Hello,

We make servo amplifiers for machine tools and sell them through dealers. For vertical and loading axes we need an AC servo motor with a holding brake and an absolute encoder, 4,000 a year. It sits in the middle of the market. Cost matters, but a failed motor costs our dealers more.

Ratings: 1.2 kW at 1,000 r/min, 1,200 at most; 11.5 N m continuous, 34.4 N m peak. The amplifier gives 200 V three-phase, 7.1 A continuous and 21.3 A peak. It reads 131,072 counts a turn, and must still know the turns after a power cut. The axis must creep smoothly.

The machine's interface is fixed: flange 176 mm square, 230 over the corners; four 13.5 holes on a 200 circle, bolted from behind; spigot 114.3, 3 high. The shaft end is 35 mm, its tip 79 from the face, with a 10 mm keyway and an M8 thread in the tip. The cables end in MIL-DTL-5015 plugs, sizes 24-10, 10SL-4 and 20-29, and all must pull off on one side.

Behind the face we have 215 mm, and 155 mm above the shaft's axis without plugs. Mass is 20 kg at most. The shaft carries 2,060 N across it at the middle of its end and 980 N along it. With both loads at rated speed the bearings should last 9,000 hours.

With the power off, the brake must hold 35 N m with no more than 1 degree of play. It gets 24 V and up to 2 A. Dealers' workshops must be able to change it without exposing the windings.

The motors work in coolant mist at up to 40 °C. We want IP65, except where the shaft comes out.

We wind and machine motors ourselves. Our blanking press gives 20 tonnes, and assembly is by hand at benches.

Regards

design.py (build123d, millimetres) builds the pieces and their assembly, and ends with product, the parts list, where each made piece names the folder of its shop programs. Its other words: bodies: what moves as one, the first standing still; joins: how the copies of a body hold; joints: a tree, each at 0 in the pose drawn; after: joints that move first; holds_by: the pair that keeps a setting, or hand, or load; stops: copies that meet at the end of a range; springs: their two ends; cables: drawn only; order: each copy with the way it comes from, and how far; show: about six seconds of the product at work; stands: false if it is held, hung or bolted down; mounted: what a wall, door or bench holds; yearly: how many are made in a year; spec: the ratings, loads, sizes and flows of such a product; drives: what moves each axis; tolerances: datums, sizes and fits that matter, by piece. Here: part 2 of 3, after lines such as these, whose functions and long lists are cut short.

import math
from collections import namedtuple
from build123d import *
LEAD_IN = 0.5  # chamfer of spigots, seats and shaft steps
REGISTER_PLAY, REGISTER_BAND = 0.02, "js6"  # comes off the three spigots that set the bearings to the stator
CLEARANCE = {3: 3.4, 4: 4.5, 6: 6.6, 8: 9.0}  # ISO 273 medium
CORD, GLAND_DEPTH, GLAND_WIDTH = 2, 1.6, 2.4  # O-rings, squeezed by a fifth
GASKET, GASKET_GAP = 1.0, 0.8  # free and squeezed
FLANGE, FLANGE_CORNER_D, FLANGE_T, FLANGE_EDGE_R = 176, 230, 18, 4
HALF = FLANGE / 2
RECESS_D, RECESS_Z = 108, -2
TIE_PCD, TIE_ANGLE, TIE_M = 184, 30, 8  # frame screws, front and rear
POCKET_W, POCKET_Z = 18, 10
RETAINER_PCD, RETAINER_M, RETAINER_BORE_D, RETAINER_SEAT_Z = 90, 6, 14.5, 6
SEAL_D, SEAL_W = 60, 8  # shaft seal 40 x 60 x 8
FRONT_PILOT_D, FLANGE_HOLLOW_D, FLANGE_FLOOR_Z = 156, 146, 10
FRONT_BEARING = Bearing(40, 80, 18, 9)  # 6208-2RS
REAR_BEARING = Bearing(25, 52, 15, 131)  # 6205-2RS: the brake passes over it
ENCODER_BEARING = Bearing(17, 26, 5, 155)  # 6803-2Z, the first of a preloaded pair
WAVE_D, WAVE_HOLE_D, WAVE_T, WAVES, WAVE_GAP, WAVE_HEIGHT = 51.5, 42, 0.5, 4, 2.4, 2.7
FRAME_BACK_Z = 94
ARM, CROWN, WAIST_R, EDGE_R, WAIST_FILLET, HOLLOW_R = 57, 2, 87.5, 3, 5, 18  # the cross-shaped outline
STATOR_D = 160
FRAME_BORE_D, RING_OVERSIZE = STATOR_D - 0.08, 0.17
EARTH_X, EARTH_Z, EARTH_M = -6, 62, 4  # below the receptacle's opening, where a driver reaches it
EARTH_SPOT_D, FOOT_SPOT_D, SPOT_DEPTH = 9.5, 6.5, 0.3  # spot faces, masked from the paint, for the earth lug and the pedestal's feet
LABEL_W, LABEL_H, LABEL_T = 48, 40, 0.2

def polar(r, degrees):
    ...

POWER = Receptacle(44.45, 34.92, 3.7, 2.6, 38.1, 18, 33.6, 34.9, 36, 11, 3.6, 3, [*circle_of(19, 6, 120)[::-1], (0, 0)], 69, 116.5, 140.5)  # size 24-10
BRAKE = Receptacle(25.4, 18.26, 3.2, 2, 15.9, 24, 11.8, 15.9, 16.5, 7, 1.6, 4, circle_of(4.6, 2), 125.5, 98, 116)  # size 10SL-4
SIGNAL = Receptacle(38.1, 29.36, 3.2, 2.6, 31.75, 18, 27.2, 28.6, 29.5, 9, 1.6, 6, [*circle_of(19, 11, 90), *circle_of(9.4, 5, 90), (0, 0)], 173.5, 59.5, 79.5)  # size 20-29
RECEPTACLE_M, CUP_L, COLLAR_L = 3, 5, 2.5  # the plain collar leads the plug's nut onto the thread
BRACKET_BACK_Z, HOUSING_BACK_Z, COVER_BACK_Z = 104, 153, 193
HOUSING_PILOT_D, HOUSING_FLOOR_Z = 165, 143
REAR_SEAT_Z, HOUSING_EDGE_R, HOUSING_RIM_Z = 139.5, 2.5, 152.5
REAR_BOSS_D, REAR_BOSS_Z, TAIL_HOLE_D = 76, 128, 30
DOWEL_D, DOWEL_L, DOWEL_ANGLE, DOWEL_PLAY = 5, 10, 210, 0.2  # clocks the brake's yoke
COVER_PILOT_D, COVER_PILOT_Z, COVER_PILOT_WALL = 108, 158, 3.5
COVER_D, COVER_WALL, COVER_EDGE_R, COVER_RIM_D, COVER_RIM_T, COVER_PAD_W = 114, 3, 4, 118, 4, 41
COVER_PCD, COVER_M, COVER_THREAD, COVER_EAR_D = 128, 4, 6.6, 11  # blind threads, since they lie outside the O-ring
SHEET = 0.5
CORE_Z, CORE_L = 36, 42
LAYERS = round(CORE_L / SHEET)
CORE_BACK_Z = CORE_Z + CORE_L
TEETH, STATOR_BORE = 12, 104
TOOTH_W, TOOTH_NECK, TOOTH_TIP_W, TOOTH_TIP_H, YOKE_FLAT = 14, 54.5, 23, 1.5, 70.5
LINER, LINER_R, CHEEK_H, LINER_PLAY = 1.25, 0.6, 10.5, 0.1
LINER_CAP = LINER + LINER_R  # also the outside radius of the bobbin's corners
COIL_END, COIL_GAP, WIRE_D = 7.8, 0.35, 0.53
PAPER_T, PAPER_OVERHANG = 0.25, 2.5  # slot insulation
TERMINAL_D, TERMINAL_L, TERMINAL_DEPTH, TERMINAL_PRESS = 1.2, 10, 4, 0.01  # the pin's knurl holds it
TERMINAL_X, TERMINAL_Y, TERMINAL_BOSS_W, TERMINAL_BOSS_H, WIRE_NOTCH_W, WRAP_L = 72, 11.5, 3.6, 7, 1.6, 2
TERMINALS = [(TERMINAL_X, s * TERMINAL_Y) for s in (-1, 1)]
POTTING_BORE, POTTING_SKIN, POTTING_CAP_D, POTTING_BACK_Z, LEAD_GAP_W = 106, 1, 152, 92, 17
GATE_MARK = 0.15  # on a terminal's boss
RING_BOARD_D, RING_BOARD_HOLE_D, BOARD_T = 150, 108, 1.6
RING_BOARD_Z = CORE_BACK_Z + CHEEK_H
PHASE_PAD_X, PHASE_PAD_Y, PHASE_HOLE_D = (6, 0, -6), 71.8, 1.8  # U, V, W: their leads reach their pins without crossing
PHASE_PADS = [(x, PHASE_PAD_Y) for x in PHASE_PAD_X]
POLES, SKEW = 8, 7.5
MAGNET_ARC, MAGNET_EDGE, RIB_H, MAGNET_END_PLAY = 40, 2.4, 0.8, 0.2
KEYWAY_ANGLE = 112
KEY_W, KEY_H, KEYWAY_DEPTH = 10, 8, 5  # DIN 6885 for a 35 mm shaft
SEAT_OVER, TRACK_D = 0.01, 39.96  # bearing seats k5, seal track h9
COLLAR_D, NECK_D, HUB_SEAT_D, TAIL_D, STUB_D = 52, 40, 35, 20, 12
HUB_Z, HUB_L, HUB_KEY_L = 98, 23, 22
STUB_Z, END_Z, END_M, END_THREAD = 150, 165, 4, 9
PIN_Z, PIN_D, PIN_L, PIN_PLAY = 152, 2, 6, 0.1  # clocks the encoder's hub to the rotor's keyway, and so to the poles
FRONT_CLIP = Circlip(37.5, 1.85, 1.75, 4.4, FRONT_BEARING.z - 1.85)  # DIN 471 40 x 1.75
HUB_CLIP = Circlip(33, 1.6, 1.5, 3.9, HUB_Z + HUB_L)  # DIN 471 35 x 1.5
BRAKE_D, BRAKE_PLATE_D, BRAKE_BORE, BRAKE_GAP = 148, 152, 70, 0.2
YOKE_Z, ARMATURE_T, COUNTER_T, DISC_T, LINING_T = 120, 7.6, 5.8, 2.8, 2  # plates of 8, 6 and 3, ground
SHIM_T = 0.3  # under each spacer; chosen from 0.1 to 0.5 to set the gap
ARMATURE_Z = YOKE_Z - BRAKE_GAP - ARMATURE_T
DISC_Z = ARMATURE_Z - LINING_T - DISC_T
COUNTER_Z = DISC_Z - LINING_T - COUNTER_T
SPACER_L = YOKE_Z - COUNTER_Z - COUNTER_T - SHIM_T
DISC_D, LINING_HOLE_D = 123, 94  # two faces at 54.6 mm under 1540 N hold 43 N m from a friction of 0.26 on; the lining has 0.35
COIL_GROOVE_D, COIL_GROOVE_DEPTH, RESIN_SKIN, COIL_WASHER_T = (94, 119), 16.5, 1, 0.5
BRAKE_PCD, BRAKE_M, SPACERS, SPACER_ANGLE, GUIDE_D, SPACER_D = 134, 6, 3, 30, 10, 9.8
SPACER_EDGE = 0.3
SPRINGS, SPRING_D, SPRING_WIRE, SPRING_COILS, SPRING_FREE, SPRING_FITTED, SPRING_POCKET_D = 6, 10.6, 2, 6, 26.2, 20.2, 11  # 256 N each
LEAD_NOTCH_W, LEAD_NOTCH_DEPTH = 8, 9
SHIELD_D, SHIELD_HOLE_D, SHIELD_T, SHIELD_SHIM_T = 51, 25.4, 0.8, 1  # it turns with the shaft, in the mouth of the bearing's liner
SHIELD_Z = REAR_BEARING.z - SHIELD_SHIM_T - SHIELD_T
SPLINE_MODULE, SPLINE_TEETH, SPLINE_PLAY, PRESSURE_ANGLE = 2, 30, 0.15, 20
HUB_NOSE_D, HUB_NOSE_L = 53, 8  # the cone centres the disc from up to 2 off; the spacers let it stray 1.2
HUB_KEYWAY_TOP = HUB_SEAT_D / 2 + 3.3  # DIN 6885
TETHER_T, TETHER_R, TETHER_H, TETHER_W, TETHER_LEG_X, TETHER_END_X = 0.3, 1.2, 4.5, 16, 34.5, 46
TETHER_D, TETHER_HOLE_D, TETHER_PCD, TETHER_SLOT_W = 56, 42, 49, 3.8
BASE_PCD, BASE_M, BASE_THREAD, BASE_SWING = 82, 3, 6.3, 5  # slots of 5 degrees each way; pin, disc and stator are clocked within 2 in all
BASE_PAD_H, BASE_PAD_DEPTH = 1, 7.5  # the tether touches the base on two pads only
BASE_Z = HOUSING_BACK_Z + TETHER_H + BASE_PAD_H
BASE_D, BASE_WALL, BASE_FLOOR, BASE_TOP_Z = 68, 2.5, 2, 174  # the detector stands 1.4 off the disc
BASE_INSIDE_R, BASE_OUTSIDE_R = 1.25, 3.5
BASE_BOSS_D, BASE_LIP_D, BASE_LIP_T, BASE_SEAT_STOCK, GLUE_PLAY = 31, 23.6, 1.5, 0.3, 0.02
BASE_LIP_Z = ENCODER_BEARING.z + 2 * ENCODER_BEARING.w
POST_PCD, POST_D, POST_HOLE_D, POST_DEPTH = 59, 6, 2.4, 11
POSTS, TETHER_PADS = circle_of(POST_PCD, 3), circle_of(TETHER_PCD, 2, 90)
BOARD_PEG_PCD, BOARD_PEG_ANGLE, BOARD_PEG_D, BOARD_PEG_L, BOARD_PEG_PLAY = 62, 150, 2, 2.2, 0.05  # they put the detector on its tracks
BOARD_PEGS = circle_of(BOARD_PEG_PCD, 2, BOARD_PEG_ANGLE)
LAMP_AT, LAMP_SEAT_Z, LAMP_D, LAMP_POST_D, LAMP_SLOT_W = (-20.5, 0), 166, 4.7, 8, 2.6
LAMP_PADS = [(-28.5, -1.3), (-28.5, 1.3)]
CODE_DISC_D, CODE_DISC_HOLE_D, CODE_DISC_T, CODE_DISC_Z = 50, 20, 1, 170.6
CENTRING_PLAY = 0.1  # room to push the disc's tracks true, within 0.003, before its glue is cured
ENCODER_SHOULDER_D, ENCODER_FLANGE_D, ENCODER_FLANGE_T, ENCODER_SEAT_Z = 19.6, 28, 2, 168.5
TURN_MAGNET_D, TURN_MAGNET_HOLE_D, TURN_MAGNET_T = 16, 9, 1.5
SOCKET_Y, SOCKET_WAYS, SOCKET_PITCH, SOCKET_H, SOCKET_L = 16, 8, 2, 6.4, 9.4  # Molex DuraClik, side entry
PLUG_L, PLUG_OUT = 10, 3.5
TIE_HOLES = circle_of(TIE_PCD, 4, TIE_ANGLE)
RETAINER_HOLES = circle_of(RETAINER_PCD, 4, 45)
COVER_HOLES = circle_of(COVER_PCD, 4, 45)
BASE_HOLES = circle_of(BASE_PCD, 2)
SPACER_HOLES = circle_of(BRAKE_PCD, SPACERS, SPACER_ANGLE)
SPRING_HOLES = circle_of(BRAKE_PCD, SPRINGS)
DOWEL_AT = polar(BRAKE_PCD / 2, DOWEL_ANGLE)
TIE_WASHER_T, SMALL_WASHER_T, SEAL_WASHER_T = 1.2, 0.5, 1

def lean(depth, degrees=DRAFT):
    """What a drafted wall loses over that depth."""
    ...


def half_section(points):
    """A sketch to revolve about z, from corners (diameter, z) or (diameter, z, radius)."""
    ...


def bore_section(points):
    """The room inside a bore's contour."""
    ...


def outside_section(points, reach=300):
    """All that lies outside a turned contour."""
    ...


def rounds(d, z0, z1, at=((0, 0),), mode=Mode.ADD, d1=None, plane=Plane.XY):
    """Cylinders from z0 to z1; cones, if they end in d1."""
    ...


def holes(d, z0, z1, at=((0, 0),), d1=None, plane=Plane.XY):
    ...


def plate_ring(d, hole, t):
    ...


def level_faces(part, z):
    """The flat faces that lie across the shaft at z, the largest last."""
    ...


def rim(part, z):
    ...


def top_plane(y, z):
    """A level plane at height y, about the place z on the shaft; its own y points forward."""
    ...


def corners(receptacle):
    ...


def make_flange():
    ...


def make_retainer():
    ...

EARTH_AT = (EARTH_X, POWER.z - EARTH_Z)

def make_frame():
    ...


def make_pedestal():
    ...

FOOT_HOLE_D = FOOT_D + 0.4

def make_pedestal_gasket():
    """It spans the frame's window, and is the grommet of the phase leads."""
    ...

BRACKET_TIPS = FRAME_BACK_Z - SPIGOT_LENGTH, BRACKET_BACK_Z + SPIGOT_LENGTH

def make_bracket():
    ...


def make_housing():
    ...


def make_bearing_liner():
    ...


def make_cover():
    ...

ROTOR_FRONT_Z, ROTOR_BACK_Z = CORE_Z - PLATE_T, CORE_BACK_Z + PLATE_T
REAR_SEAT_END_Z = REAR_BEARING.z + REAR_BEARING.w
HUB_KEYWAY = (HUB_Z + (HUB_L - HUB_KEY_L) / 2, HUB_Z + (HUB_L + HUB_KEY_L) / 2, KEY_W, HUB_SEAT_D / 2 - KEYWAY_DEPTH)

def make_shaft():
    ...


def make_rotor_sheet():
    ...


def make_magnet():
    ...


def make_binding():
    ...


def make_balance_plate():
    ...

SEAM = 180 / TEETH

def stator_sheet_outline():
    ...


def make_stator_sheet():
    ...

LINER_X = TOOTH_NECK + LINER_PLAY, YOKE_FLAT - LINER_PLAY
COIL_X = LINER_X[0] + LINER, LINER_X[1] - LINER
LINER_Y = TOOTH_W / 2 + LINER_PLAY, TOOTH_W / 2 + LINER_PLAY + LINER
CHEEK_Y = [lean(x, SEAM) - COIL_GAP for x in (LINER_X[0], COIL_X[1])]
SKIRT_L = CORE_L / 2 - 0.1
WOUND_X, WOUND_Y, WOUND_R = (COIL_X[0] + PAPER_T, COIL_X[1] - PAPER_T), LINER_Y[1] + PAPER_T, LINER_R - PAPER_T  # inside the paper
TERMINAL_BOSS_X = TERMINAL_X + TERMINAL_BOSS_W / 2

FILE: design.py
def make_insulator():
    """Half a bobbin: its cap lies on the tooth's end at z = 0, its skirts line the slots. The rear half carries the coil's two terminal pins."""
    with BuildPart() as part:
        with BuildSketch():
            for x, y in zip((LINER_X[0], COIL_X[1]), CHEEK_Y):
                with Locations((x + LINER / 2, 0)):
                    Rectangle(LINER, 2 * y)
        extrude(amount=CHEEK_H, taper=0.5)
        with BuildSketch(Plane.YZ.offset(COIL_X[0] - LINER / 2)):  # the cap
            SlotOverall(2 * LINER_Y[1], 2 * LINER_CAP)
            split(bisect_by=Plane.ZX)
        extrude(amount=COIL_X[1] - COIL_X[0] + LINER)
        fillet([e for e in part.edges(Select.NEW) if e.center().Z > LINER_R], LINER_R)
        for y in (LINER_Y[0] - LINER_R, LINER_R - LINER_Y[0]):  # reliefs: the radius between cap and skirt clears the tooth's edges
            with BuildSketch(Plane.XY.shift_origin((sum(COIL_X) / 2, y, 0))):
                SlotOverall(COIL_X[1] - COIL_X[0], 2 * LINER_R)
                split(bisect_by=Plane.ZX)
            revolve(axis=Axis((0, y, 0), (1, 0, 0)), mode=Mode.SUBTRACT)
        with BuildSketch() as skirts:
            for s in (1, -1):
                Polygon(*[(x, s * y) for x, y in ((LINER_X[0], LINER_Y[0]), (LINER_X[1], LINER_Y[0]), (LINER_X[1], CHEEK_Y[1]), (COIL_X[1], CHEEK_Y[1]),
                                                  (COIL_X[1], LINER_Y[1]), (COIL_X[0], LINER_Y[1]), (COIL_X[0], CHEEK_Y[0]), (LINER_X[0], CHEEK_Y[0]))][::s], align=None)
            for y, r in zip(LINER_Y, (LINER_CAP, LINER_R)):
                fillet(skirts.vertices().filter_by(lambda v: math.isclose(abs(v.Y), y)), r)
        extrude(amount=-SKIRT_L, taper=0.5)
        with BuildSketch():
            with Locations(*[(TERMINAL_BOSS_X, y) for _, y in TERMINALS]):
                RectangleRounded(TERMINAL_BOSS_X - COIL_X[1] - LINER / 4, TERMINAL_BOSS_W, 0.5, align=(Align.MAX, Align.CENTER))
        extrude(amount=TERMINAL_BOSS_H, taper=0.5)
        holes(TERMINAL_D - TERMINAL_PRESS, TERMINAL_BOSS_H, TERMINAL_BOSS_H - TERMINAL_DEPTH, TERMINALS)
        with BuildSketch(Plane.XY.offset(TERMINAL_BOSS_H)):  # the wire's ends pass the cheek
            with Locations(*[(COIL_X[1], y) for _, y in TERMINALS]):
                Rectangle(4 * LINER, WIRE_NOTCH_W)
        extrude(amount=CHEEK_H - TERMINAL_BOSS_H, taper=-1, mode=Mode.SUBTRACT)
    return part.part


def make_slot_paper():
    """Wraps one side of a coil, about the core's middle: it covers the joint of the bobbin's halves, and its flaps,
    folded over after winding, shield the coil from the yoke and from the next phase."""
    with BuildPart() as part:
        with BuildSketch():  # the flaps overlap
            for xs, y, gap, fold, mode in ((COIL_X, LINER_Y[1], COIL_GAP - PAPER_T, LINER_R, Mode.ADD), (WOUND_X, WOUND_Y, COIL_GAP, WOUND_R, Mode.SUBTRACT)):
                with BuildSketch(mode=mode) as side:
                    Polygon(*[(x, y) for x in xs], *[(x, lean(x, SEAM) - gap) for x in xs[::-1]], align=None)
                    fillet(side.vertices().group_by(Axis.Y)[0], fold)
        extrude(amount=CORE_L / 2 + PAPER_OVERHANG, both=True)
        with Locations(*[(sum(COIL_X) / 2, LINER_Y[1], s * (CORE_L / 2 + PAPER_OVERHANG)) for s in (1, -1)]):  # where the wire turns over the cap
            Box(WOUND_X[1] - WOUND_X[0], 4 * PAPER_T, 2 * PAPER_OVERHANG, mode=Mode.SUBTRACT)
    return part.part


def coil_outside():
    """The wound body about the middle of its tooth; it fills half of each slot."""
    length = CORE_L + 2 * (LINER_CAP + COIL_END)
    with BuildPart() as part:
        for x in WOUND_X:
            with BuildSketch(Plane.YZ.offset(x)):
                RectangleRounded(2 * (lean(x, SEAM) - COIL_GAP), length, COIL_END - 1)
        loft(ruled=True)
    return part.part


def make_coil():
    """Start and finish are wrapped round the terminal pins."""
    wrap = CORE_L / 2 + TERMINAL_BOSS_H + 0.2
    with BuildPart() as part:
        add(coil_outside())
        with BuildSketch(Plane.YZ):
            RectangleRounded(2 * WOUND_Y, CORE_L + 2 * LINER_CAP, LINER_CAP)
        extrude(amount=YOKE_FLAT, mode=Mode.SUBTRACT)
        fillet([e for end in part.faces().filter_by(Axis.X) for e in end.inner_wires()[0].edges()], WOUND_R)
        rounds(WIRE_D, WOUND_X[1] - 1, TERMINAL_X, [(y, wrap + WRAP_L / 2) for _, y in TERMINALS], plane=Plane.YZ)
        rounds(TERMINAL_D + 2 * WIRE_D, wrap, wrap + WRAP_L, TERMINALS)
        holes(TERMINAL_D, wrap, wrap + WRAP_L, TERMINALS)
    return part.part


TERMINAL_Z = CORE_BACK_Z + TERMINAL_BOSS_H - TERMINAL_DEPTH


def make_potting():
    """One pour under vacuum, with the frame as the mould's wall, a mandrel in the bore and a plug round the phase leads.
    It bonds both coil ends to the frame, closes the slots and embeds the board."""
    front, shoulder = CORE_Z - CHEEK_H - POTTING_SKIN, BRACKET_TIPS[0] - 0.5
    with BuildPart() as part:
        rounds(FRONT_PILOT_D, front, CORE_Z)
        rounds(FRAME_BORE_D, CORE_BACK_Z, shoulder)
        rounds(POTTING_CAP_D, shoulder, POTTING_BACK_Z)
        with BuildSketch(Plane.XY.offset(CORE_Z)):  # slot mouths
            RegularPolygon(LINER_X[0], TEETH, major_radius=False, rotation=SEAM)
            with PolarLocations(0, TEETH):
                add(stator_sheet_outline(), mode=Mode.SUBTRACT)
        extrude(amount=CORE_L)
        holes(POTTING_BORE, front, POTTING_BACK_Z)
        with BuildSketch(Plane.XY.offset(CORE_Z - CHEEK_H)):  # room of the windings
            RegularPolygon(LINER_X[1], TEETH, major_radius=False, rotation=SEAM)
            RegularPolygon(LINER_X[0], TEETH, major_radius=False, rotation=SEAM, mode=Mode.SUBTRACT)
            with PolarLocations(0, TEETH), Locations(*TERMINALS):
                Rectangle(TERMINAL_BOSS_W + 2 * GATE_MARK, TERMINAL_BOSS_W + 2 * GATE_MARK)
        extrude(amount=CORE_L + 2 * CHEEK_H, mode=Mode.SUBTRACT)
        add(Pos(0, 0, RING_BOARD_Z) * plate_ring(RING_BOARD_D, RING_BOARD_HOLE_D, BOARD_T), mode=Mode.SUBTRACT)
        holes(TERMINAL_D, RING_BOARD_Z, TERMINAL_Z + TERMINAL_L, [at for pair in COIL_PADS for at in pair])
        with Locations((0, COIL_X[1], CORE_BACK_Z)):
            Box(LEAD_GAP_W, STATOR_D, CHEEK_H, align=(Align.CENTER, Align.MIN, Align.MIN), mode=Mode.SUBTRACT)
    return part.part


COIL_PADS = [[tuple(Vector(at).rotate(Axis.Z, 360 * k / TEETH))[:2] for at in TERMINALS] for k in range(TEETH)]
COIL_HOLE_D = TERMINAL_D + 0.3


def make_connection_board():
    with BuildPart() as part:
        rounds(RING_BOARD_D, 0, BOARD_T)
        holes(RING_BOARD_HOLE_D, 0, BOARD_T)
        holes(COIL_HOLE_D, 0, BOARD_T, [at for pair in COIL_PADS for at in pair])
        holes(PHASE_HOLE_D, 0, BOARD_T, PHASE_PADS)
    return part.part


# ================================================================ brake
SPLINE_D = SPLINE_MODULE * SPLINE_TEETH
HUB_D, HUB_ROOT_D = SPLINE_D + 2 * SPLINE_MODULE, SPLINE_D - 2.5 * SPLINE_MODULE
DISC_MINOR_D, DISC_MAJOR_D = SPLINE_D - 1.5 * SPLINE_MODULE, HUB_D + 0.6


def spline_outline(root_d, tip_d, thicker):
    """Involute teeth, the first on +x; thicker is added to a tooth on the pitch circle."""
    base = SPLINE_D / 2 * math.cos(math.radians(PRESSURE_ANGLE))
    involute = lambda r: math.tan(a := math.acos(min(base / r, 1))) - a
    half = lambda r: math.degrees((math.pi * SPLINE_MODULE / 2 + thicker) / SPLINE_D + involute(SPLINE_D / 2) - involute(r))
    root, tip, step = root_d / 2, tip_d / 2, 360 / SPLINE_TEETH
    low = max(root, base)
    with BuildSketch() as sketch:
        with BuildLine():
            for a in (k * step for k in range(SPLINE_TEETH)):
                for s in (1, -1):
                    ThreePointArc(*[polar(r, a + s * half(r)) for r in (low, (low + tip) / 2, tip)])
                    if root < low:
                        Line(polar(root, a + s * half(low)), polar(low, a + s * half(low)))
                ThreePointArc(polar(tip, a - half(tip)), polar(tip, a), polar(tip, a + half(tip)))
                ThreePointArc(polar(root, a + half(low)), polar(root, a + step / 2), polar(root, a + step - half(low)))
        make_face()
    return sketch.sketch


HUB_BORE = [(HUB_SEAT_D + 2 * LEAD_IN, 0), (HUB_SEAT_D, LEAD_IN), (HUB_SEAT_D, HUB_L)]
HUB_NOSE = [(HUB_NOSE_D, HUB_L), (HUB_D, HUB_L - HUB_NOSE_L)]


def make_hub():
    with BuildPart() as part:
        extrude(spline_outline(HUB_ROOT_D, HUB_D, -SPLINE_PLAY), HUB_L, dir=(0, 0, 1))
        revolve(outside_section(HUB_NOSE, HUB_D + 2), Axis.Z, mode=Mode.SUBTRACT)
        revolve(bore_section(HUB_BORE), Axis.Z, mode=Mode.SUBTRACT)
        Box(HUB_KEYWAY_TOP, KEY_W + 0.02, HUB_L, align=(Align.MIN, Align.CENTER, Align.MIN), mode=Mode.SUBTRACT)
    return part.part


def make_disc():
    with BuildPart() as part:
        rounds(DISC_D, 0, DISC_T)
        extrude(spline_outline(DISC_MINOR_D, DISC_MAJOR_D, 0), DISC_T, dir=(0, 0, 1), mode=Mode.SUBTRACT)
    return part.part


def make_lining():
    return plate_ring(DISC_D, LINING_HOLE_D, LINING_T)


def make_armature():
    with BuildPart() as part:
        rounds(BRAKE_PLATE_D, 0, ARMATURE_T)
        holes(BRAKE_BORE, 0, ARMATURE_T)
        holes(GUIDE_D, 0, ARMATURE_T, SPACER_HOLES)
    return part.part


COUNTERSINK_D = 2.24 * BRAKE_M  # ISO 10642


def make_counter_plate():
    with BuildPart() as part:
        rounds(BRAKE_PLATE_D, 0, COUNTER_T)
        holes(BRAKE_BORE, 0, COUNTER_T)
        holes(CLEARANCE[BRAKE_M], 0, COUNTER_T, SPACER_HOLES)
        holes(COUNTERSINK_D, 0, (COUNTERSINK_D - BRAKE_M) / 2, SPACER_HOLES, d1=BRAKE_M)
    return part.part


def make_spacer():
    with BuildPart() as part:
        rounds(SPACER_D, 0, SPACER_L)
        chamfer(part.edges().group_by(Axis.Z)[-1], SPACER_EDGE)
        holes(BRAKE_M + 0.2, 0, SPACER_L)
    return part.part


YOKE_BORE = [(REAR_BOSS_D + 2 * LEAD_IN, HOUSING_FLOOR_Z), (REAR_BOSS_D, HOUSING_FLOOR_Z - LEAD_IN), (REAR_BOSS_D, REAR_BOSS_Z - 1), (BRAKE_BORE, REAR_BOSS_Z - 1), (BRAKE_BORE, YOKE_Z)]
SPRING_FLOOR_Z = YOKE_Z - BRAKE_GAP + SPRING_FITTED
GROOVE_FLOOR_Z = YOKE_Z + COIL_GROOVE_DEPTH


def make_yoke():
    with BuildPart() as part:
        rounds(BRAKE_D, YOKE_Z, HOUSING_FLOOR_Z)
        chamfer(part.edges().filter_by(GeomType.CIRCLE), LEAD_IN)
        revolve(bore_section(YOKE_BORE), Axis.Z, mode=Mode.SUBTRACT)
        revolve(outside_section([(COIL_GROOVE_D[0], YOKE_Z), (COIL_GROOVE_D[0], GROOVE_FLOOR_Z)], COIL_GROOVE_D[1]), Axis.Z, mode=Mode.SUBTRACT)
        holes(SPRING_POCKET_D, YOKE_Z, SPRING_FLOOR_Z, SPRING_HOLES)
        holes(BRAKE_M, YOKE_Z, HOUSING_FLOOR_Z, SPACER_HOLES)
        holes(DOWEL_D + DOWEL_PLAY, YOKE_Z, HOUSING_FLOOR_Z, [DOWEL_AT])
        with Locations((0, sum(COIL_GROOVE_D) / 4, YOKE_Z)):
            Box(LEAD_NOTCH_W, BRAKE_D, LEAD_NOTCH_DEPTH, align=(Align.CENTER, Align.MIN, Align.MIN), mode=Mode.SUBTRACT)
    return part.part


BRAKE_COIL_D = COIL_GROOVE_D[0] + 2 * RESIN_SKIN, COIL_GROOVE_D[1] - 2 * RESIN_SKIN
BRAKE_COIL_Z, COIL_WASHER_Z = YOKE_Z + 1.5 * RESIN_SKIN, GROOVE_FLOOR_Z - COIL_WASHER_T
COIL_WASHER_D = COIL_GROOVE_D[0] + 0.4, COIL_GROOVE_D[1] - 0.4


def make_brake_coil():
    return plate_ring(BRAKE_COIL_D[1], BRAKE_COIL_D[0], COIL_WASHER_Z - BRAKE_COIL_Z)


def make_coil_washer():
    """Insulates the coil from the groove's floor."""
    return plate_ring(COIL_WASHER_D[1], COIL_WASHER_D[0], COIL_WASHER_T)


def make_brake_potting():
    """Fills the groove round the coil, from the washer to just under the pole faces."""
    top = YOKE_Z + RESIN_SKIN / 2
    with BuildPart() as part:
        revolve(half_section([(COIL_GROOVE_D[0], COIL_WASHER_Z), (COIL_GROOVE_D[0], top), (COIL_GROOVE_D[1], top), (COIL_GROOVE_D[1], COIL_WASHER_Z),
                              (BRAKE_COIL_D[1], COIL_WASHER_Z), (BRAKE_COIL_D[1], BRAKE_COIL_Z), (BRAKE_COIL_D[0], BRAKE_COIL_Z), (BRAKE_COIL_D[0], COIL_WASHER_Z)]), Axis.Z)
        with Locations((0, BRAKE_COIL_D[1] / 2 - 0.5, BRAKE_COIL_Z)):
            Box(LEAD_NOTCH_W, 4, YOKE_Z + LEAD_NOTCH_DEPTH - BRAKE_COIL_Z, align=(Align.CENTER, Align.MIN, Align.MIN), mode=Mode.SUBTRACT)
    return part.part


def make_spring():
    return plate_ring(SPRING_D, SPRING_D - 2 * SPRING_WIRE, SPRING_FITTED)


def make_shield():
    return plate_ring(SHIELD_D, SHIELD_HOLE_D, SHIELD_T)


# ================================================================ encoder
BOARD_SCREW_HOLE_D, LAMP_HOLE_D, BOARD_HOLE_D = 3.2, 1, 8.4  # the hub's screw passes through the board
TETHER_SLOT_L = 2 * lean(BASE_PCD / 2, BASE_SWING)


def make_tether():
    """Its feet lie on z = 0. It is stiff about the shaft, and gives along and across it."""
    t, x, h = TETHER_T, TETHER_LEG_X, TETHER_H
    with BuildPart() as part:
        with BuildSketch(Plane.XZ) as leaf:
            Polygon((0, h - t), (x, h - t), (x, 0), (TETHER_END_X, 0), (TETHER_END_X, t), (x + t, t), (x + t, h), (0, h), align=None)
            for corner, r in (((x, h - t), TETHER_R), ((x + t, t), TETHER_R), ((x, 0), TETHER_R + t), ((x + t, h), TETHER_R + t)):
                fillet(leaf.vertices().sort_by_distance(corner)[0], r)
            mirror(about=Plane.YZ)
        extrude(amount=TETHER_W / 2, both=True)
        rounds(TETHER_D, h - t, h)
        holes(TETHER_HOLE_D, 0, h)
        holes(BOARD_SCREW_HOLE_D, 0, h, TETHER_PADS)
        with BuildSketch():
            with Locations(*BASE_HOLES):
                SlotCenterToCenter(TETHER_SLOT_L, TETHER_SLOT_W, rotation=90)
        extrude(amount=t, mode=Mode.SUBTRACT)
    return part.part


BASE_SEAT_D = ENCODER_BEARING.d + GLUE_PLAY
BASE_SEAT = [(d, z - BASE_Z) for d, z in ((BASE_SEAT_D + 0.6, ENCODER_BEARING.z), (BASE_SEAT_D, ENCODER_BEARING.z + 0.3), (BASE_SEAT_D, BASE_LIP_Z), (BASE_LIP_D, BASE_LIP_Z))]

def base_moulding():
    """The underside of its floor is z = 0."""
    high, seat, slope = BASE_TOP_Z - BASE_Z, LAMP_SEAT_Z - BASE_Z, 1
    nose, lip = BASE_SEAT[0][1], BASE_SEAT[-1][1]
    with BuildPart() as part:
        rounds(BASE_D + 2 * lean(high, slope), 0, high, d1=BASE_D)
        fillet(part.edges().group_by(Axis.Z)[0], BASE_OUTSIDE_R)
        holes(BASE_D - 2 * BASE_WALL, high, BASE_FLOOR, d1=BASE_D - 2 * BASE_WALL - 2 * lean(high, slope))
        with BuildSketch(Plane.XY.offset(high)):  # posts for screws and pegs, tied to the wall
            with PolarLocations(POST_PCD / 2, len(POSTS)):
                Circle(POST_D / 2)
                Rectangle(POST_D / 2, POST_D, align=(Align.MIN, Align.CENTER))
            with PolarLocations(BOARD_PEG_PCD / 2, len(BOARD_PEGS), BOARD_PEG_ANGLE):
                RectangleRounded(BOARD_PEG_D + 1.6, BOARD_PEG_D + 0.8, 0.5)
        extrude(amount=BASE_FLOOR - high, taper=-slope)
        fillet([e for e in part.edges(Select.NEW) if BASE_FLOOR + 1 < e.center().Z < high - 1] + rim(part, BASE_FLOOR).edges(), BASE_INSIDE_R)
        holes(POST_HOLE_D + 0.1, high, high - POST_DEPTH, POSTS, d1=POST_HOLE_D - 0.15)
        rounds(BOARD_PEG_D, high, high + BOARD_PEG_L, BOARD_PEGS)
        chamfer(part.edges().group_by(Axis.Z)[-1], 0.4)
        with BuildSketch(Plane.XY.offset(seat)):  # the lamp's post, tied to the boss
            with Locations(LAMP_AT):
                Circle(LAMP_POST_D / 2)
                Rectangle(-LAMP_AT[0] - BASE_BOSS_D / 2 + 1, BASE_WALL + 1, align=(Align.MIN, Align.CENTER))
        extrude(amount=BASE_FLOOR - seat, taper=-slope)
        for end in (-BASE_PAD_H, BASE_PAD_DEPTH + 0.5):  # pads of the tether
            rounds(POST_D + 0.3, 0, end, TETHER_PADS, d1=POST_D)
        fillet([e for foot in level_faces(part, BASE_FLOOR)[-1].inner_wires() for e in foot.edges()], BASE_INSIDE_R)
        root, top = BASE_BOSS_D + 4 * BASE_INSIDE_R, lip + BASE_LIP_T
        revolve(bore_section([(BASE_BOSS_D - 2 * lean(-nose, slope), nose), (BASE_BOSS_D, 0, BASE_INSIDE_R), (root, 0), (root, BASE_FLOOR),  # boss of the bearings
                              (BASE_BOSS_D, BASE_FLOOR, BASE_INSIDE_R), (BASE_BOSS_D - 2 * lean(top - BASE_FLOOR, slope), top)]), Axis.Z)
        holes(LAMP_D + 0.15, seat, BASE_FLOOR, [LAMP_AT], d1=LAMP_D)
        with BuildSketch(Plane.XY.offset(BASE_FLOOR)):
            with Locations(LAMP_AT):
                Rectangle(LAMP_POST_D / 2 + 2 * BASE_INSIDE_R, LAMP_SLOT_W, align=(Align.MAX, Align.CENTER))
        extrude(amount=seat - BASE_FLOOR, taper=-slope, mode=Mode.SUBTRACT)
        holes(POST_HOLE_D + 0.1, -BASE_PAD_H, BASE_PAD_DEPTH - BASE_PAD_H, TETHER_PADS, d1=POST_HOLE_D - 0.1)
        bore = BASE_SEAT_D - 2 * BASE_SEAT_STOCK
        holes(bore, nose, lip - BASE_SEAT_STOCK, d1=bore - 2 * lean(lip - nose, slope))
        holes(BASE_LIP_D, lip - BASE_SEAT_STOCK, top, d1=BASE_LIP_D + 0.1)
    return part.part


def make_encoder_base():
    with BuildPart() as part:
        add(base_moulding())
        revolve(bore_section(BASE_SEAT), Axis.Z, mode=Mode.SUBTRACT)
    return part.part


ENCODER_HUB_D, ENCODER_HUB_TOP, DISC_SEAT_D = ENCODER_BEARING.bore + SEAT_OVER, CODE_DISC_Z + CODE_DISC_T, CODE_DISC_HOLE_D - CENTRING_PLAY
ENCODER_HUB_REAR = [(DISC_SEAT_D - 0.6, ENCODER_HUB_TOP), (DISC_SEAT_D, ENCODER_HUB_TOP - 0.3), (DISC_SEAT_D, CODE_DISC_Z), (ENCODER_FLANGE_D, CODE_DISC_Z)]
ENCODER_HUB_FRONT = [(ENCODER_HUB_D - 0.6, STUB_Z), (ENCODER_HUB_D, STUB_Z + 0.3), (ENCODER_HUB_D, BASE_LIP_Z), (ENCODER_SHOULDER_D, BASE_LIP_Z),
                     (ENCODER_SHOULDER_D, CODE_DISC_Z - ENCODER_FLANGE_T), (ENCODER_FLANGE_D, CODE_DISC_Z - ENCODER_FLANGE_T)]
ENCODER_HUB_BORE = [(STUB_D + 2 * LEAD_IN, STUB_Z), (STUB_D, STUB_Z + LEAD_IN), (STUB_D, END_Z + 0.3)]
ENCODER_HUB_RECESS = [(TURN_MAGNET_D + 0.1, ENCODER_HUB_TOP), (TURN_MAGNET_D + 0.1, ENCODER_HUB_TOP - TURN_MAGNET_T), (TURN_MAGNET_HOLE_D, ENCODER_HUB_TOP - TURN_MAGNET_T), (TURN_MAGNET_HOLE_D, ENCODER_SEAT_Z)]
PIN_SLOT_W, PIN_SLOT_L = PIN_D + PIN_PLAY, PIN_Z - STUB_Z + PIN_D / 2 + 0.5


def make_encoder_hub():
    """Its slot takes the shaft's pin; disc and magnet are glued on with their zero over the slot."""
    with BuildPart() as part:
        revolve(bore_section(ENCODER_HUB_FRONT + ENCODER_HUB_REAR[::-1]), Axis.Z)
        revolve(bore_section(ENCODER_HUB_BORE), Axis.Z, mode=Mode.SUBTRACT)
        revolve(bore_section(ENCODER_HUB_RECESS), Axis.Z, mode=Mode.SUBTRACT)
        holes(CLEARANCE[END_M], STUB_Z, ENCODER_HUB_TOP)
        with Locations((0, 0, STUB_Z)):
            Box(ENCODER_HUB_D, PIN_SLOT_W, PIN_SLOT_L, align=(Align.MIN, Align.CENTER, Align.MIN), mode=Mode.SUBTRACT)
    return part.part


def make_encoder_board():
    with BuildPart() as part:
        rounds(BASE_D, 0, BOARD_T)
        holes(BOARD_HOLE_D, 0, BOARD_T)
        holes(BOARD_SCREW_HOLE_D, 0, BOARD_T, POSTS)
        holes(BOARD_PEG_D + BOARD_PEG_PLAY, 0, BOARD_T, BOARD_PEGS)
        holes(LAMP_HOLE_D, 0, BOARD_T, LAMP_PADS)
    return part.part


# ================================================================ bought parts
def make_cap_screw(m, length):
    """ISO 4762."""
    head, key = {3: (5.5, 2.5), 4: (7, 3), 6: (10, 5), 8: (13, 6)}[m]
    with BuildPart() as part:
        rounds(head, 0, m)
        chamfer(part.edges().group_by(Axis.Z)[-1], m / 12)
        rounds(m, 0, -length)
        chamfer(part.edges().group_by(Axis.Z)[0], min(0.12 * m, 0.6))
        with BuildSketch(Plane.XY.offset(m)):
            RegularPolygon(key / 2, 6, major_radius=False)
        extrude(amount=-0.55 * m, mode=Mode.SUBTRACT)
    return part.part


def make_countersunk_screw(m, length):
    """ISO 10642."""
    with BuildPart() as part:
        rounds(2.24 * m, 0, -0.62 * m, d1=m)
        rounds(m, 0, -length)
        chamfer(part.edges().group_by(Axis.Z)[0], 0.6)
        with BuildSketch():
            RegularPolygon(m / 3, 6, major_radius=False)
        extrude(amount=-0.44 * m, mode=Mode.SUBTRACT)
    return part.part


def make_pan_screw(m, length):
    """ISO 7045, and the tapping screw with the same head."""
    head, high = {2.9: (5.6, 2.4), 3: (5.6, 2.4), 4: (8, 3.1)}[m]
    with BuildPart() as part:
        rounds(head, 0, high)
        fillet(part.edges().group_by(Axis.Z)[-1], 0.55 * high)
        rounds(m, 0, -length)
        chamfer(part.edges().group_by(Axis.Z)[0], 0.12 * m)
        with BuildSketch(Plane.XY.offset(high)):
            Rectangle(head / 2, head / 8)
            Rectangle(head / 8, head / 2)
        extrude(amount=-0.6 * high, mode=Mode.SUBTRACT)
    return part.part


def make_button_screw(length):
    """ISO 7380 M4."""
    with BuildPart() as part:
        rounds(7.6, 0, 2.2)
        fillet(part.edges().group_by(Axis.Z)[-1], 1.9)
        rounds(4, 0, -length)
        chamfer(part.edges().group_by(Axis.Z)[0], 0.48)
        with BuildSketch(Plane.XY.offset(2.2)):
            RegularPolygon(1.25, 6, major_radius=False)
        extrude(amount=-1.3, mode=Mode.SUBTRACT)
    return part.part


def make_pin(d, length):
    """ISO 2338, the grooved pin and the terminal pin."""
    with BuildPart() as part:
        rounds(d, 0, length)
        chamfer(part.edges().filter_by(GeomType.CIRCLE), d / 10)
    return part.part


def ball_track(bearing, play, mode):
    with Locations((0, 0, bearing.w / 2)):
        Torus((bearing.d + bearing.bore) / 4, 0.15 * (bearing.d - bearing.bore) + play, mode=mode)


def make_inner_ring(bearing):
    with BuildPart() as part:
        rounds(bearing.bore + 0.32 * (bearing.d - bearing.bore), 0, bearing.w)
        holes(bearing.bore, 0, bearing.w)
        chamfer(part.edges().filter_by(GeomType.CIRCLE).group_by(SortBy.RADIUS)[0], min(bearing.w / 16, 0.8))
        ball_track(bearing, 0.03, Mode.SUBTRACT)
    return part.part


def make_outer_ring(bearing):
    """With its balls and the two seals, which lie below its faces."""
    inner, land = (bearing.bore + k * (bearing.d - bearing.bore) for k in (0.32, 0.72))
    with BuildPart() as part:
        rounds(bearing.d, 0, bearing.w)
        chamfer(part.edges().filter_by(GeomType.CIRCLE), min(bearing.w / 16, 0.8))
        holes(inner + 0.1, 0, bearing.w)
        holes(land, 0, 0.6)
        holes(land, bearing.w, bearing.w - 0.6)
        ball_track(bearing, 0, Mode.ADD)
    return part.part


def make_oil_seal():
    """Its open side, with the lip and the garter spring, looks outward at z = 0."""
    lip = TRACK_D - 0.1
    with BuildPart() as part:
        revolve(half_section([(SEAL_D, 0), (SEAL_D, SEAL_W - 0.6), (SEAL_D - 1.2, SEAL_W), (lip + 2, SEAL_W), (lip + 2, 4), (lip, 2), (lip + 1.6, 0.8), (lip + 6, 0.8),
                              (lip + 6.6, 4), (lip + 8, SEAL_W - 2), (SEAL_D - 5, SEAL_W - 2), (SEAL_D - 4.4, 0)]), Axis.Z)
        with Locations((0, 0, 2.4)):
            Torus(lip / 2 + 3.4, 1.1)
    return part.part


def make_o_ring(d):
    with BuildPart() as part:
        Torus(d / 2 + CORD / 2, CORD / 2)
    return part.part


def make_circlip(clip):
    r = clip.groove_d / 2
    with BuildPart() as part:
        with BuildSketch():
            with Locations((-0.8, 0)):
                Circle(r + clip.band - 0.8)
            with PolarLocations(r + 2.8, 2, -9, 36):
                Circle(3)
                Circle(1.25, mode=Mode.SUBTRACT)
            Circle(r, mode=Mode.SUBTRACT)
            Rectangle(2 * r, 1.5, align=(Align.MIN, Align.CENTER), mode=Mode.SUBTRACT)
        extrude(amount=clip.t)
    return part.part


def make_wave_washer():
    wave = lambda d: [(*polar(d / 2, a), (WAVE_HEIGHT - WAVE_T) * (1 + math.cos(math.radians(WAVES * a))) / 2) for a in range(0, 360, 10)]
    with BuildPart() as part:
        underside = Face.make_surface_from_curves(*[Edge.make_spline([Vector(p) for p in wave(d)], periodic=True) for d in (WAVE_D, WAVE_HOLE_D)])
        add(Solid.extrude(underside, (0, 0, WAVE_T)))
    return part.part


def make_key():
    with BuildPart() as part:
        with BuildSketch(Plane.YZ):
            SlotOverall(HUB_KEY_L, KEY_W, rotation=90)
        extrude(amount=KEY_H)
    return part.part


def make_receptacle(r):
    """Shell and insert; the flange's underside is z = 0."""
    top, pitch = r.top_y - r.pad_y - GASKET_GAP, 25.4 / r.tpi
    root, turns, first = r.thread - 1.1 * pitch, int((top - r.plate - COLLAR_L - 3.5) / pitch), top - COLLAR_L
    crests = [p for k in range(turns) for p in ((root, first - k * pitch), (r.thread, first - (k + 0.4) * pitch), (r.thread, first - (k + 0.6) * pitch))]  # UNEF thread as rings
    with BuildPart() as part:
        with BuildSketch():
            RectangleRounded(r.flange, r.flange, (r.flange - r.holes) / 2 - 0.5)
        extrude(amount=r.plate)
        revolve(bore_section([(root - 0.5, top), (root, top - 0.3), *crests, (root, first - turns * pitch), (r.thread - 0.3, first - (turns + 0.4) * pitch), (r.thread - 0.3, r.plate)]), Axis.Z)
        rounds(r.body, 0, -r.body_l)
        holes(r.bore, top, r.plate + 1)
        with Locations((0, r.bore / 2, r.plate)):  # polarising key
            Box(r.bore / 12, r.bore / 14, top - r.plate - 1, align=(Align.CENTER, Align.CENTER, Align.MIN))
        holes(r.hole_d, 0, r.plate, corners(r))
        holes(r.pin_d, -r.body_l, r.plate + 1, r.pins)
    return part.part


def make_contact(r):
    """A pin with its solder cup."""
    with BuildPart() as part:
        rounds(r.pin_d, -r.body_l - CUP_L, r.top_y - r.pad_y - GASKET_GAP - r.pin_below)
        fillet(part.edges().group_by(Axis.Z)[-1], 0.45 * r.pin_d)
        holes(0.75 * r.pin_d, -r.body_l - CUP_L, -r.body_l - 1)
    return part.part


def gasket_outline(r):
    """Width and corner radius."""
    return r.flange - 0.2, (r.flange - r.holes) / 2 - 0.5


def make_receptacle_gasket(r, hole=CLEARANCE[RECEPTACLE_M]):
    width, corner = gasket_outline(r)
    with BuildPart() as part:
        with BuildSketch():
            RectangleRounded(width, width, corner)
            Circle(r.opening / 2, mode=Mode.SUBTRACT)
            with Locations(*corners(r)):
                Circle(hole / 2, mode=Mode.SUBTRACT)
        extrude(amount=GASKET)
    return part.part


def make_power_gasket():
    """The pedestal's columns stand through it."""
    return make_receptacle_gasket(POWER, FOOT_HOLE_D)


LUG_T, LUG_L = 0.8, 12


def make_earth_lug():
    with BuildPart() as part:
        rounds(8, 0, LUG_T)
        Box(LUG_L - 4, 3.4, LUG_T, align=(Align.MIN, Align.CENTER, Align.MIN))
        holes(EARTH_M + 0.3, 0, LUG_T)
        rounds(4, LUG_L - 6, LUG_L, [(0, 2)], plane=Plane.YZ)
        holes(2.8, LUG_L - 5, LUG_L, [(0, 2)], plane=Plane.YZ)
    return part.part


def make_lamp():
    with BuildPart() as part:
        rounds(LAMP_D - 0.1, -2.5, 3.8)
        fillet(part.edges().group_by(Axis.Z)[-1], 2)
        rounds(LAMP_D + 0.9, 0, 0.5)
    return part.part


PLUG_W, PLUG_H = (SOCKET_WAYS + 0.9) * SOCKET_PITCH - 1, 5.2


def make_socket():
    """Lies on z = 0, its mouth toward +y; the slot in its roof takes the plug's key."""
    with BuildPart() as part:
        Box(PLUG_W + 3.1, SOCKET_L, SOCKET_H, align=(Align.CENTER, Align.CENTER, Align.MIN))
        with Locations((0, SOCKET_L / 2, 0.5)):
            Box(PLUG_W, PLUG_L - PLUG_OUT, PLUG_H, align=(Align.CENTER, Align.MAX, Align.MIN), mode=Mode.SUBTRACT)
            Box(PLUG_W - 6, PLUG_L - PLUG_OUT, SOCKET_H, align=(Align.CENTER, Align.MAX, Align.MIN), mode=Mode.SUBTRACT)
    return part.part


def make_plug():
    with BuildPart() as part:
        with Locations((0, SOCKET_L / 2 + PLUG_OUT, 0.5)):
            Box(PLUG_W, PLUG_L, PLUG_H, align=(Align.CENTER, Align.MAX, Align.MIN))
            Box(PLUG_W - 6.2, PLUG_L, SOCKET_H - 0.5, align=(Align.CENTER, Align.MAX, Align.MIN))
    return part.part


def make_label():
    """Follows the crown of the flank; the middle of its back is the origin."""
    r = (ARM ** 2 + CROWN ** 2) / (2 * CROWN)
    with BuildPart() as part:
        with BuildSketch():
            with BuildLine():
                for t in (0, LABEL_T):
                    ThreePointArc(*[(t - y * y / (2 * r), y) for y in (-LABEL_H / 2, 0, LABEL_H / 2)])
                for y in (-LABEL_H / 2, LABEL_H / 2):
                    Line((-y * y / (2 * r), y), (LABEL_T - y * y / (2 * r), y))
            make_face()
        extrude(amount=LABEL_W / 2, both=True)
    return part.part


# ================================================================ places
MOTOR = Plane((0, 0, HALF), x_dir=(-1, 0, 0), z_dir=(0, 1, 0)).location  # the shaft points to -y
ROTOR = MOTOR * Rot(0, 0, KEYWAY_ANGLE)
OVER = Rot(180, 0, 0)
TOOTH_PLACES = [MOTOR * Rot(0, 0, 360 * k / TEETH) for k in range(TEETH)]
MAGNET_ANGLES = [(row, 360 * k / POLES + (SKEW / 2, -SKEW / 2)[row]) for row in (0, 1) for k in range(POLES)]
SQUEEZE = (GASKET - GASKET_GAP) / 2
BOARD_BACK_Z = BASE_TOP_Z + BOARD_T
EARTH_Y = HALF - SPOT_DEPTH + SMALL_WASHER_T  # the lug lies on its toothed washer


def at_z(z, xy=(0, 0), on=MOTOR):
    return on * Pos(*xy, z)


def on_top(y, z, xy=(0, 0)):
    return MOTOR * top_plane(y, z).location * Pos(*xy)


def seat(r, above=0.0, xy=(0, 0)):
    """On a receptacle's gasket."""
    return on_top(r.pad_y + GASKET_GAP + above, r.z, xy)


if __name__ == "__main__":
    stator_sheet, rotor_sheet, insulator, coil, magnet = make_stator_sheet(), make_rotor_sheet(), make_insulator(), make_coil(), make_magnet()
    balance_plate, lining, spring, spacer = make_balance_plate(), make_lining(), make_spring(), make_spacer()
    slot_paper, terminal, tether_screw = make_slot_paper(), make_pin(TERMINAL_D, TERMINAL_L), make_pan_screw(2.9, 6.5)
    encoder_inner, encoder_outer = make_inner_ring(ENCODER_BEARING), make_outer_ring(ENCODER_BEARING)
    tie_washer, small_washer, cover_washer = plate_ring(13, 8.4, TIE_WASHER_T), plate_ring(7, 3.2, SMALL_WASHER_T), plate_ring(7, 4.3, SMALL_WASHER_T)
    seal_washer, small_seal_washer, shim = plate_ring(11, 6.7, SEAL_WASHER_T), plate_ring(7.5, 3.6, SEAL_WASHER_T), plate_ring(10, 6.1, SHIM_T)
    front_screw, rear_screw, retainer_screw = make_cap_screw(TIE_M, 25), make_cap_screw(TIE_M, 60), make_cap_screw(RETAINER_M, 25)
    yoke_screw, plate_screw, cover_screw = make_cap_screw(BRAKE_M, 20), make_countersunk_screw(BRAKE_M, 30), make_cap_screw(COVER_M, 10)
    power_screw, base_screw = make_cap_screw(RECEPTACLE_M, 40), make_cap_screw(BASE_M, 6)
    brake_screw, signal_screw, board_screw = make_pan_screw(RECEPTACLE_M, 8), make_pan_screw(RECEPTACLE_M, 10), make_pan_screw(2.9, 9.5)
    power_pin, brake_pin, signal_pin = make_contact(POWER), make_contact(BRAKE), make_contact(SIGNAL)
    assembly = Compound(children=[
        MOTOR * make_frame(),  # Frame-1
        MOTOR * make_flange(),  # Flange-1
        MOTOR * make_retainer(),  # Bearing retainer-1
        MOTOR * make_bracket(),  # Rear bracket-1
        MOTOR * make_housing(),  # Brake housing-1
        MOTOR * make_cover(),  # Encoder cover-1
        on_top(HALF + GASKET_GAP, POWER.z) * make_pedestal(),  # Pedestal-1
        on_top(HALF - SQUEEZE, POWER.z) * make_pedestal_gasket(),  # Pedestal gasket-1
        at_z((FLANGE_T + FRAME_BACK_Z) / 2, (HALF, 0)) * make_label(),  # Rating plate-1
        *[at_z(CORE_Z + k * SHEET, on=tooth) * stator_sheet for tooth in TOOTH_PLACES for k in range(LAYERS)],  # Stator sheet
        *[end * insulator for tooth in TOOTH_PLACES for end in (at_z(CORE_Z, on=tooth) * OVER, at_z(CORE_BACK_Z, on=tooth))],  # Insulator
        *[at_z(CORE_Z + CORE_L / 2, on=tooth) * coil for tooth in TOOTH_PLACES],  # Coil
        *[at_z(CORE_Z + CORE_L / 2, on=tooth) * side * slot_paper for tooth in TOOTH_PLACES for side in (Pos(), OVER)],  # Slot paper
        *[at_z(TERMINAL_Z, xy, tooth) * terminal for tooth in TOOTH_PLACES for xy in TERMINALS],  # Terminal pin
        MOTOR * make_potting(),  # Stator potting-1
        at_z(RING_BOARD_Z) * make_connection_board(),  # Connection board-1
        ROTOR * make_shaft(),  # Shaft-1
        *[at_z(CORE_Z + k * SHEET, on=ROTOR) * (Pos() if k < LAYERS / 2 else Pos(0, 0, SHEET) * OVER) * rotor_sheet for k in range(LAYERS)],  # Rotor sheet
        *[at_z(z, on=ROTOR) * OVER * balance_plate for z in (CORE_Z, ROTOR_BACK_Z)],  # Balance plate
        *[at_z(CORE_Z + row * CORE_L / 2 + MAGNET_END_PLAY, on=ROTOR) * Rot(0, 0, a) * magnet for row, a in MAGNET_ANGLES],  # Magnet
        at_z(CORE_Z, on=ROTOR) * make_binding(),  # Magnet binding-1
        at_z(FRONT_BEARING.z) * make_inner_ring(FRONT_BEARING),  # Front bearing inner ring-1
        at_z(FRONT_BEARING.z) * make_outer_ring(FRONT_BEARING),  # Front bearing outer ring-1
        at_z(REAR_BEARING.z) * make_inner_ring(REAR_BEARING),  # Rear bearing inner ring-1
        at_z(REAR_BEARING.z) * make_outer_ring(REAR_BEARING),  # Rear bearing outer ring-1
        MOTOR * make_bearing_liner(),  # Bearing liner-1
        at_z(FRONT_BEARING.z - FRONT_CLIP.t, on=ROTOR) * make_circlip(FRONT_CLIP),  # Bearing circlip-1
        at_z(HUB_CLIP.z, on=ROTOR) * make_circlip(HUB_CLIP),  # Hub circlip-1
        at_z(REAR_SEAT_END_Z - (WAVE_HEIGHT - WAVE_GAP) / 2) * make_wave_washer(),  # Wave washer-1
        at_z(RECESS_Z) * make_oil_seal(),  # Oil seal-1
        at_z(FLANGE_T + GLAND_WIDTH / 2) * make_o_ring(FRONT_PILOT_D),  # Flange O-ring-1
        at_z(FRAME_BACK_Z - GLAND_WIDTH / 2) * make_o_ring(STATOR_D),  # Frame O-ring-1
        at_z(BRACKET_BACK_Z + GLAND_WIDTH / 2) * make_o_ring(HOUSING_PILOT_D),  # Housing O-ring-1
        at_z(HOUSING_BACK_Z + GLAND_WIDTH / 2) * make_o_ring(COVER_PILOT_D),  # Cover O-ring-1
        at_z(HUB_Z + HUB_L / 2, (HUB_KEYWAY[3], 0), ROTOR) * make_key(),  # Hub key-1
        at_z(HUB_Z, on=ROTOR) * make_hub(),  # Brake hub-1
        at_z(DISC_Z, on=ROTOR) * make_disc(),  # Brake disc-1
        *[at_z(z, on=ROTOR) * lining for z in (DISC_Z - LINING_T, DISC_Z + DISC_T)],  # Lining
        at_z(ARMATURE_Z) * make_armature(),  # Armature-1
        at_z(COUNTER_Z) * make_counter_plate(),  # Counter plate-1
        MOTOR * make_yoke(),  # Brake yoke-1
        at_z(HOUSING_FLOOR_Z - DOWEL_L / 2, DOWEL_AT) * make_pin(DOWEL_D, DOWEL_L),  # Yoke dowel-1
        at_z(COIL_WASHER_Z) * make_coil_washer(),  # Coil washer-1
        at_z(BRAKE_COIL_Z) * make_brake_coil(),  # Brake coil-1
        MOTOR * make_brake_potting(),  # Brake potting-1
        *[at_z(YOKE_Z - BRAKE_GAP, xy) * spring for xy in SPRING_HOLES],  # Brake spring
        *[at_z(YOKE_Z - SPACER_L, xy) * spacer for xy in SPACER_HOLES],  # Spacer
        *[at_z(COUNTER_Z + COUNTER_T, xy) * shim for xy in SPACER_HOLES],  # Shim
        at_z(SHIELD_Z, on=ROTOR) * make_shield(),  # Dust shield-1
        at_z(SHIELD_Z + SHIELD_T, on=ROTOR) * plate_ring(35, 25.1, SHIELD_SHIM_T),  # Shield shim-1
        at_z(PIN_Z, ((STUB_D - PIN_L) / 2, 0), ROTOR) * Rot(0, 90, 0) * make_pin(PIN_D, PIN_L),  # Encoder pin-1
        at_z(HOUSING_BACK_Z) * make_tether(),  # Encoder tether-1
        *[at_z(ENCODER_BEARING.z + k * ENCODER_BEARING.w) * encoder_inner for k in (0, 1)],  # Encoder bearing inner ring
        *[at_z(ENCODER_BEARING.z + k * ENCODER_BEARING.w) * encoder_outer for k in (0, 1)],  # Encoder bearing outer ring
        at_z(BASE_Z) * make_encoder_base(),  # Encoder base-1
        at_z(LAMP_SEAT_Z, LAMP_AT) * make_lamp(),  # Encoder lamp-1
        ROTOR * make_encoder_hub(),  # Encoder hub-1
        at_z(CODE_DISC_Z, on=ROTOR) * plate_ring(CODE_DISC_D, CODE_DISC_HOLE_D, CODE_DISC_T),  # Code disc-1
        at_z(ENCODER_HUB_TOP - TURN_MAGNET_T, on=ROTOR) * plate_ring(TURN_MAGNET_D, TURN_MAGNET_HOLE_D, TURN_MAGNET_T),  # Turn magnet-1
        at_z(BASE_TOP_Z) * make_encoder_board(),  # Encoder board-1
        at_z(BOARD_BACK_Z, (0, SOCKET_Y)) * make_socket(),  # Board socket-1
        at_z(BOARD_BACK_Z, (0, SOCKET_Y)) * make_plug(),  # Harness plug-1
        seat(POWER) * make_receptacle(POWER),  # Power receptacle-1
        seat(BRAKE) * make_receptacle(BRAKE),  # Brake receptacle-1
        seat(SIGNAL) * make_receptacle(SIGNAL),  # Encoder receptacle-1
        *[seat(POWER, 0, xy) * power_pin for xy in POWER.pins],  # Power contact
        *[seat(BRAKE, 0, xy) * brake_pin for xy in BRAKE.pins],  # Brake contact
        *[seat(SIGNAL, 0, xy) * signal_pin for xy in SIGNAL.pins],  # Encoder contact
        seat(POWER, SQUEEZE - GASKET) * make_power_gasket(),  # Power gasket-1
        seat(BRAKE, SQUEEZE - GASKET) * make_receptacle_gasket(BRAKE),  # Brake gasket-1
        seat(SIGNAL, SQUEEZE - GASKET) * make_receptacle_gasket(SIGNAL),  # Encoder gasket-1
        on_top(EARTH_Y, POWER.z, EARTH_AT) * Rot(0, 0, 90) * make_earth_lug(),  # Earth lug-1
        on_top(HALF - SPOT_DEPTH, POWER.z, EARTH_AT) * plate_ring(8, 4.3, SMALL_WASHER_T),  # Earth washer-1
        on_top(EARTH_Y + LUG_T, POWER.z, EARTH_AT) * make_pan_screw(EARTH_M, 8),  # Earth screw-1
        *[at_z(z, xy) * tie_washer for z in (POCKET_Z - TIE_WASHER_T, REAR_SEAT_Z) for xy in TIE_HOLES],  # Lock washer
        *[at_z(POCKET_Z - TIE_WASHER_T, xy) * OVER * front_screw for xy in TIE_HOLES],  # Frame screw
        *[at_z(REAR_SEAT_Z + TIE_WASHER_T, xy) * rear_screw for xy in TIE_HOLES],  # Housing screw
        *[at_z(z, xy) * seal_washer for z, at in ((RETAINER_SEAT_Z - SEAL_WASHER_T, RETAINER_HOLES), (HOUSING_BACK_Z, SPACER_HOLES)) for xy in at],  # Seal washer
        *[at_z(RETAINER_SEAT_Z - SEAL_WASHER_T, xy) * OVER * retainer_screw for xy in RETAINER_HOLES],  # Retainer screw
        *[at_z(COUNTER_Z, xy) * OVER * plate_screw for xy in SPACER_HOLES],  # Plate screw
        *[at_z(HOUSING_BACK_Z + SEAL_WASHER_T, xy) * yoke_screw for xy in SPACER_HOLES],  # Yoke screw
        *[at_z(HOUSING_BACK_Z + COVER_RIM_T, xy) * cover_washer for xy in COVER_HOLES],  # Cover washer
        *[at_z(HOUSING_BACK_Z + COVER_RIM_T + SMALL_WASHER_T, xy) * cover_screw for xy in COVER_HOLES],  # Cover screw
        *[at_z(HOUSING_BACK_Z + TETHER_T, xy) * small_washer for xy in BASE_HOLES],  # Base washer
        *[at_z(HOUSING_BACK_Z + TETHER_T + SMALL_WASHER_T, xy) * base_screw for xy in BASE_HOLES],  # Base screw
        at_z(ENCODER_SEAT_Z, on=ROTOR) * make_button_screw(10),  # Hub screw-1
        *[at_z(BOARD_BACK_Z, xy) * board_screw for xy in POSTS],  # Board screw
        *[at_z(HOUSING_BACK_Z + TETHER_H - TETHER_T, xy) * OVER * tether_screw for xy in TETHER_PADS],  # Tether screw
        *[seat(r, r.plate, xy) * small_seal_washer for r in (POWER, SIGNAL) for xy in corners(r)],  # Receptacle seal washer
        *[seat(POWER, POWER.plate + SEAL_WASHER_T, xy) * power_screw for xy in corners(POWER)],  # Power screw
        *[seat(BRAKE, BRAKE.plate, xy) * small_washer for xy in corners(BRAKE)],  # Brake receptacle washer
        *[seat(BRAKE, BRAKE.plate + SMALL_WASHER_T, xy) * brake_screw for xy in corners(BRAKE)],  # Brake receptacle screw
        *[seat(SIGNAL, SIGNAL.plate + SEAL_WASHER_T, xy) * signal_screw for xy in corners(SIGNAL)],  # Encoder receptacle screw
    ])


# ================================================================ product
def copies(name, count):
    return [f"{name}-{k + 1}" for k in range(count)]


def point(x, y, z):
    """From the shaft's frame to the product's."""
    return [round(-x, 3), round(z, 3), round(HALF + y, 3)]


def way(x, y, z):
    return [round(-x, 4), round(z, 4), round(y, 4)]


FRONT, REAR, ABOVE = way(0, 0, -1), way(0, 0, 1), way(0, 1, 0)


def put(what, side, travel):
    return {"put": [what] if isinstance(what, str) else what, "from": side, "travel": travel}


def in_place(what, how):
    return {"put": [what], "in_place": how}


def group(name, *steps):
    return {"group": name, "steps": list(steps)}


def made(folder, material, finish, **more):
    return {"folder": folder, "material": material, "finish": finish, **more}


def bought(name, finish, material, grams, **more):
    return {"bought": name, "finish": finish, "material": material, "grams": grams, **more}


def standard(name, finish="blackened steel"):
    return {"bought": name, "finish": finish}


def band(d, z, size):
    """The tolerance of a round face about the shaft, named by a point on its skin, away from the keyways."""
    return {"at": [round(-d / 2, 4), 0, z], "size": size}


def register_band(contour):
    (d, tip), (_, root) = contour[1:]
    return band(d, (tip + root) / 2, REGISTER_BAND)


def wire(d, colour, *stations):
    return {"d": d, "finish": f"{colour} plastic", "through": [["stator", point(*p), way(*w)] for p, w in stations]}


def cup(r, xy):
    """The mouth of a receptacle's solder cup, which a wire enters upward."""
    return (xy[0], r.pad_y + GASKET_GAP - r.body_l - CUP_L, r.z - xy[1]), UP


UP, DOWN, FORWARD, BACKWARD = (0, 1, 0), (0, -1, 0), (0, 0, -1), (0, 0, 1)
LOOP_Y, LOOP_Z, LOOP_R, LOOP_PITCH = 94.3, 52, 6.8, 2.4  # the power leads' slack in the pedestal
BRAKE_LOOP_Y, BRAKE_LOOP_R, BRAKE_LOOP_ANGLE = 76.8, 5.2, 30  # between yoke and housing
HARNESS_Y, HARNESS_Z, HARNESS_TURN_X = -10, 186.5, 13  # behind the encoder's board
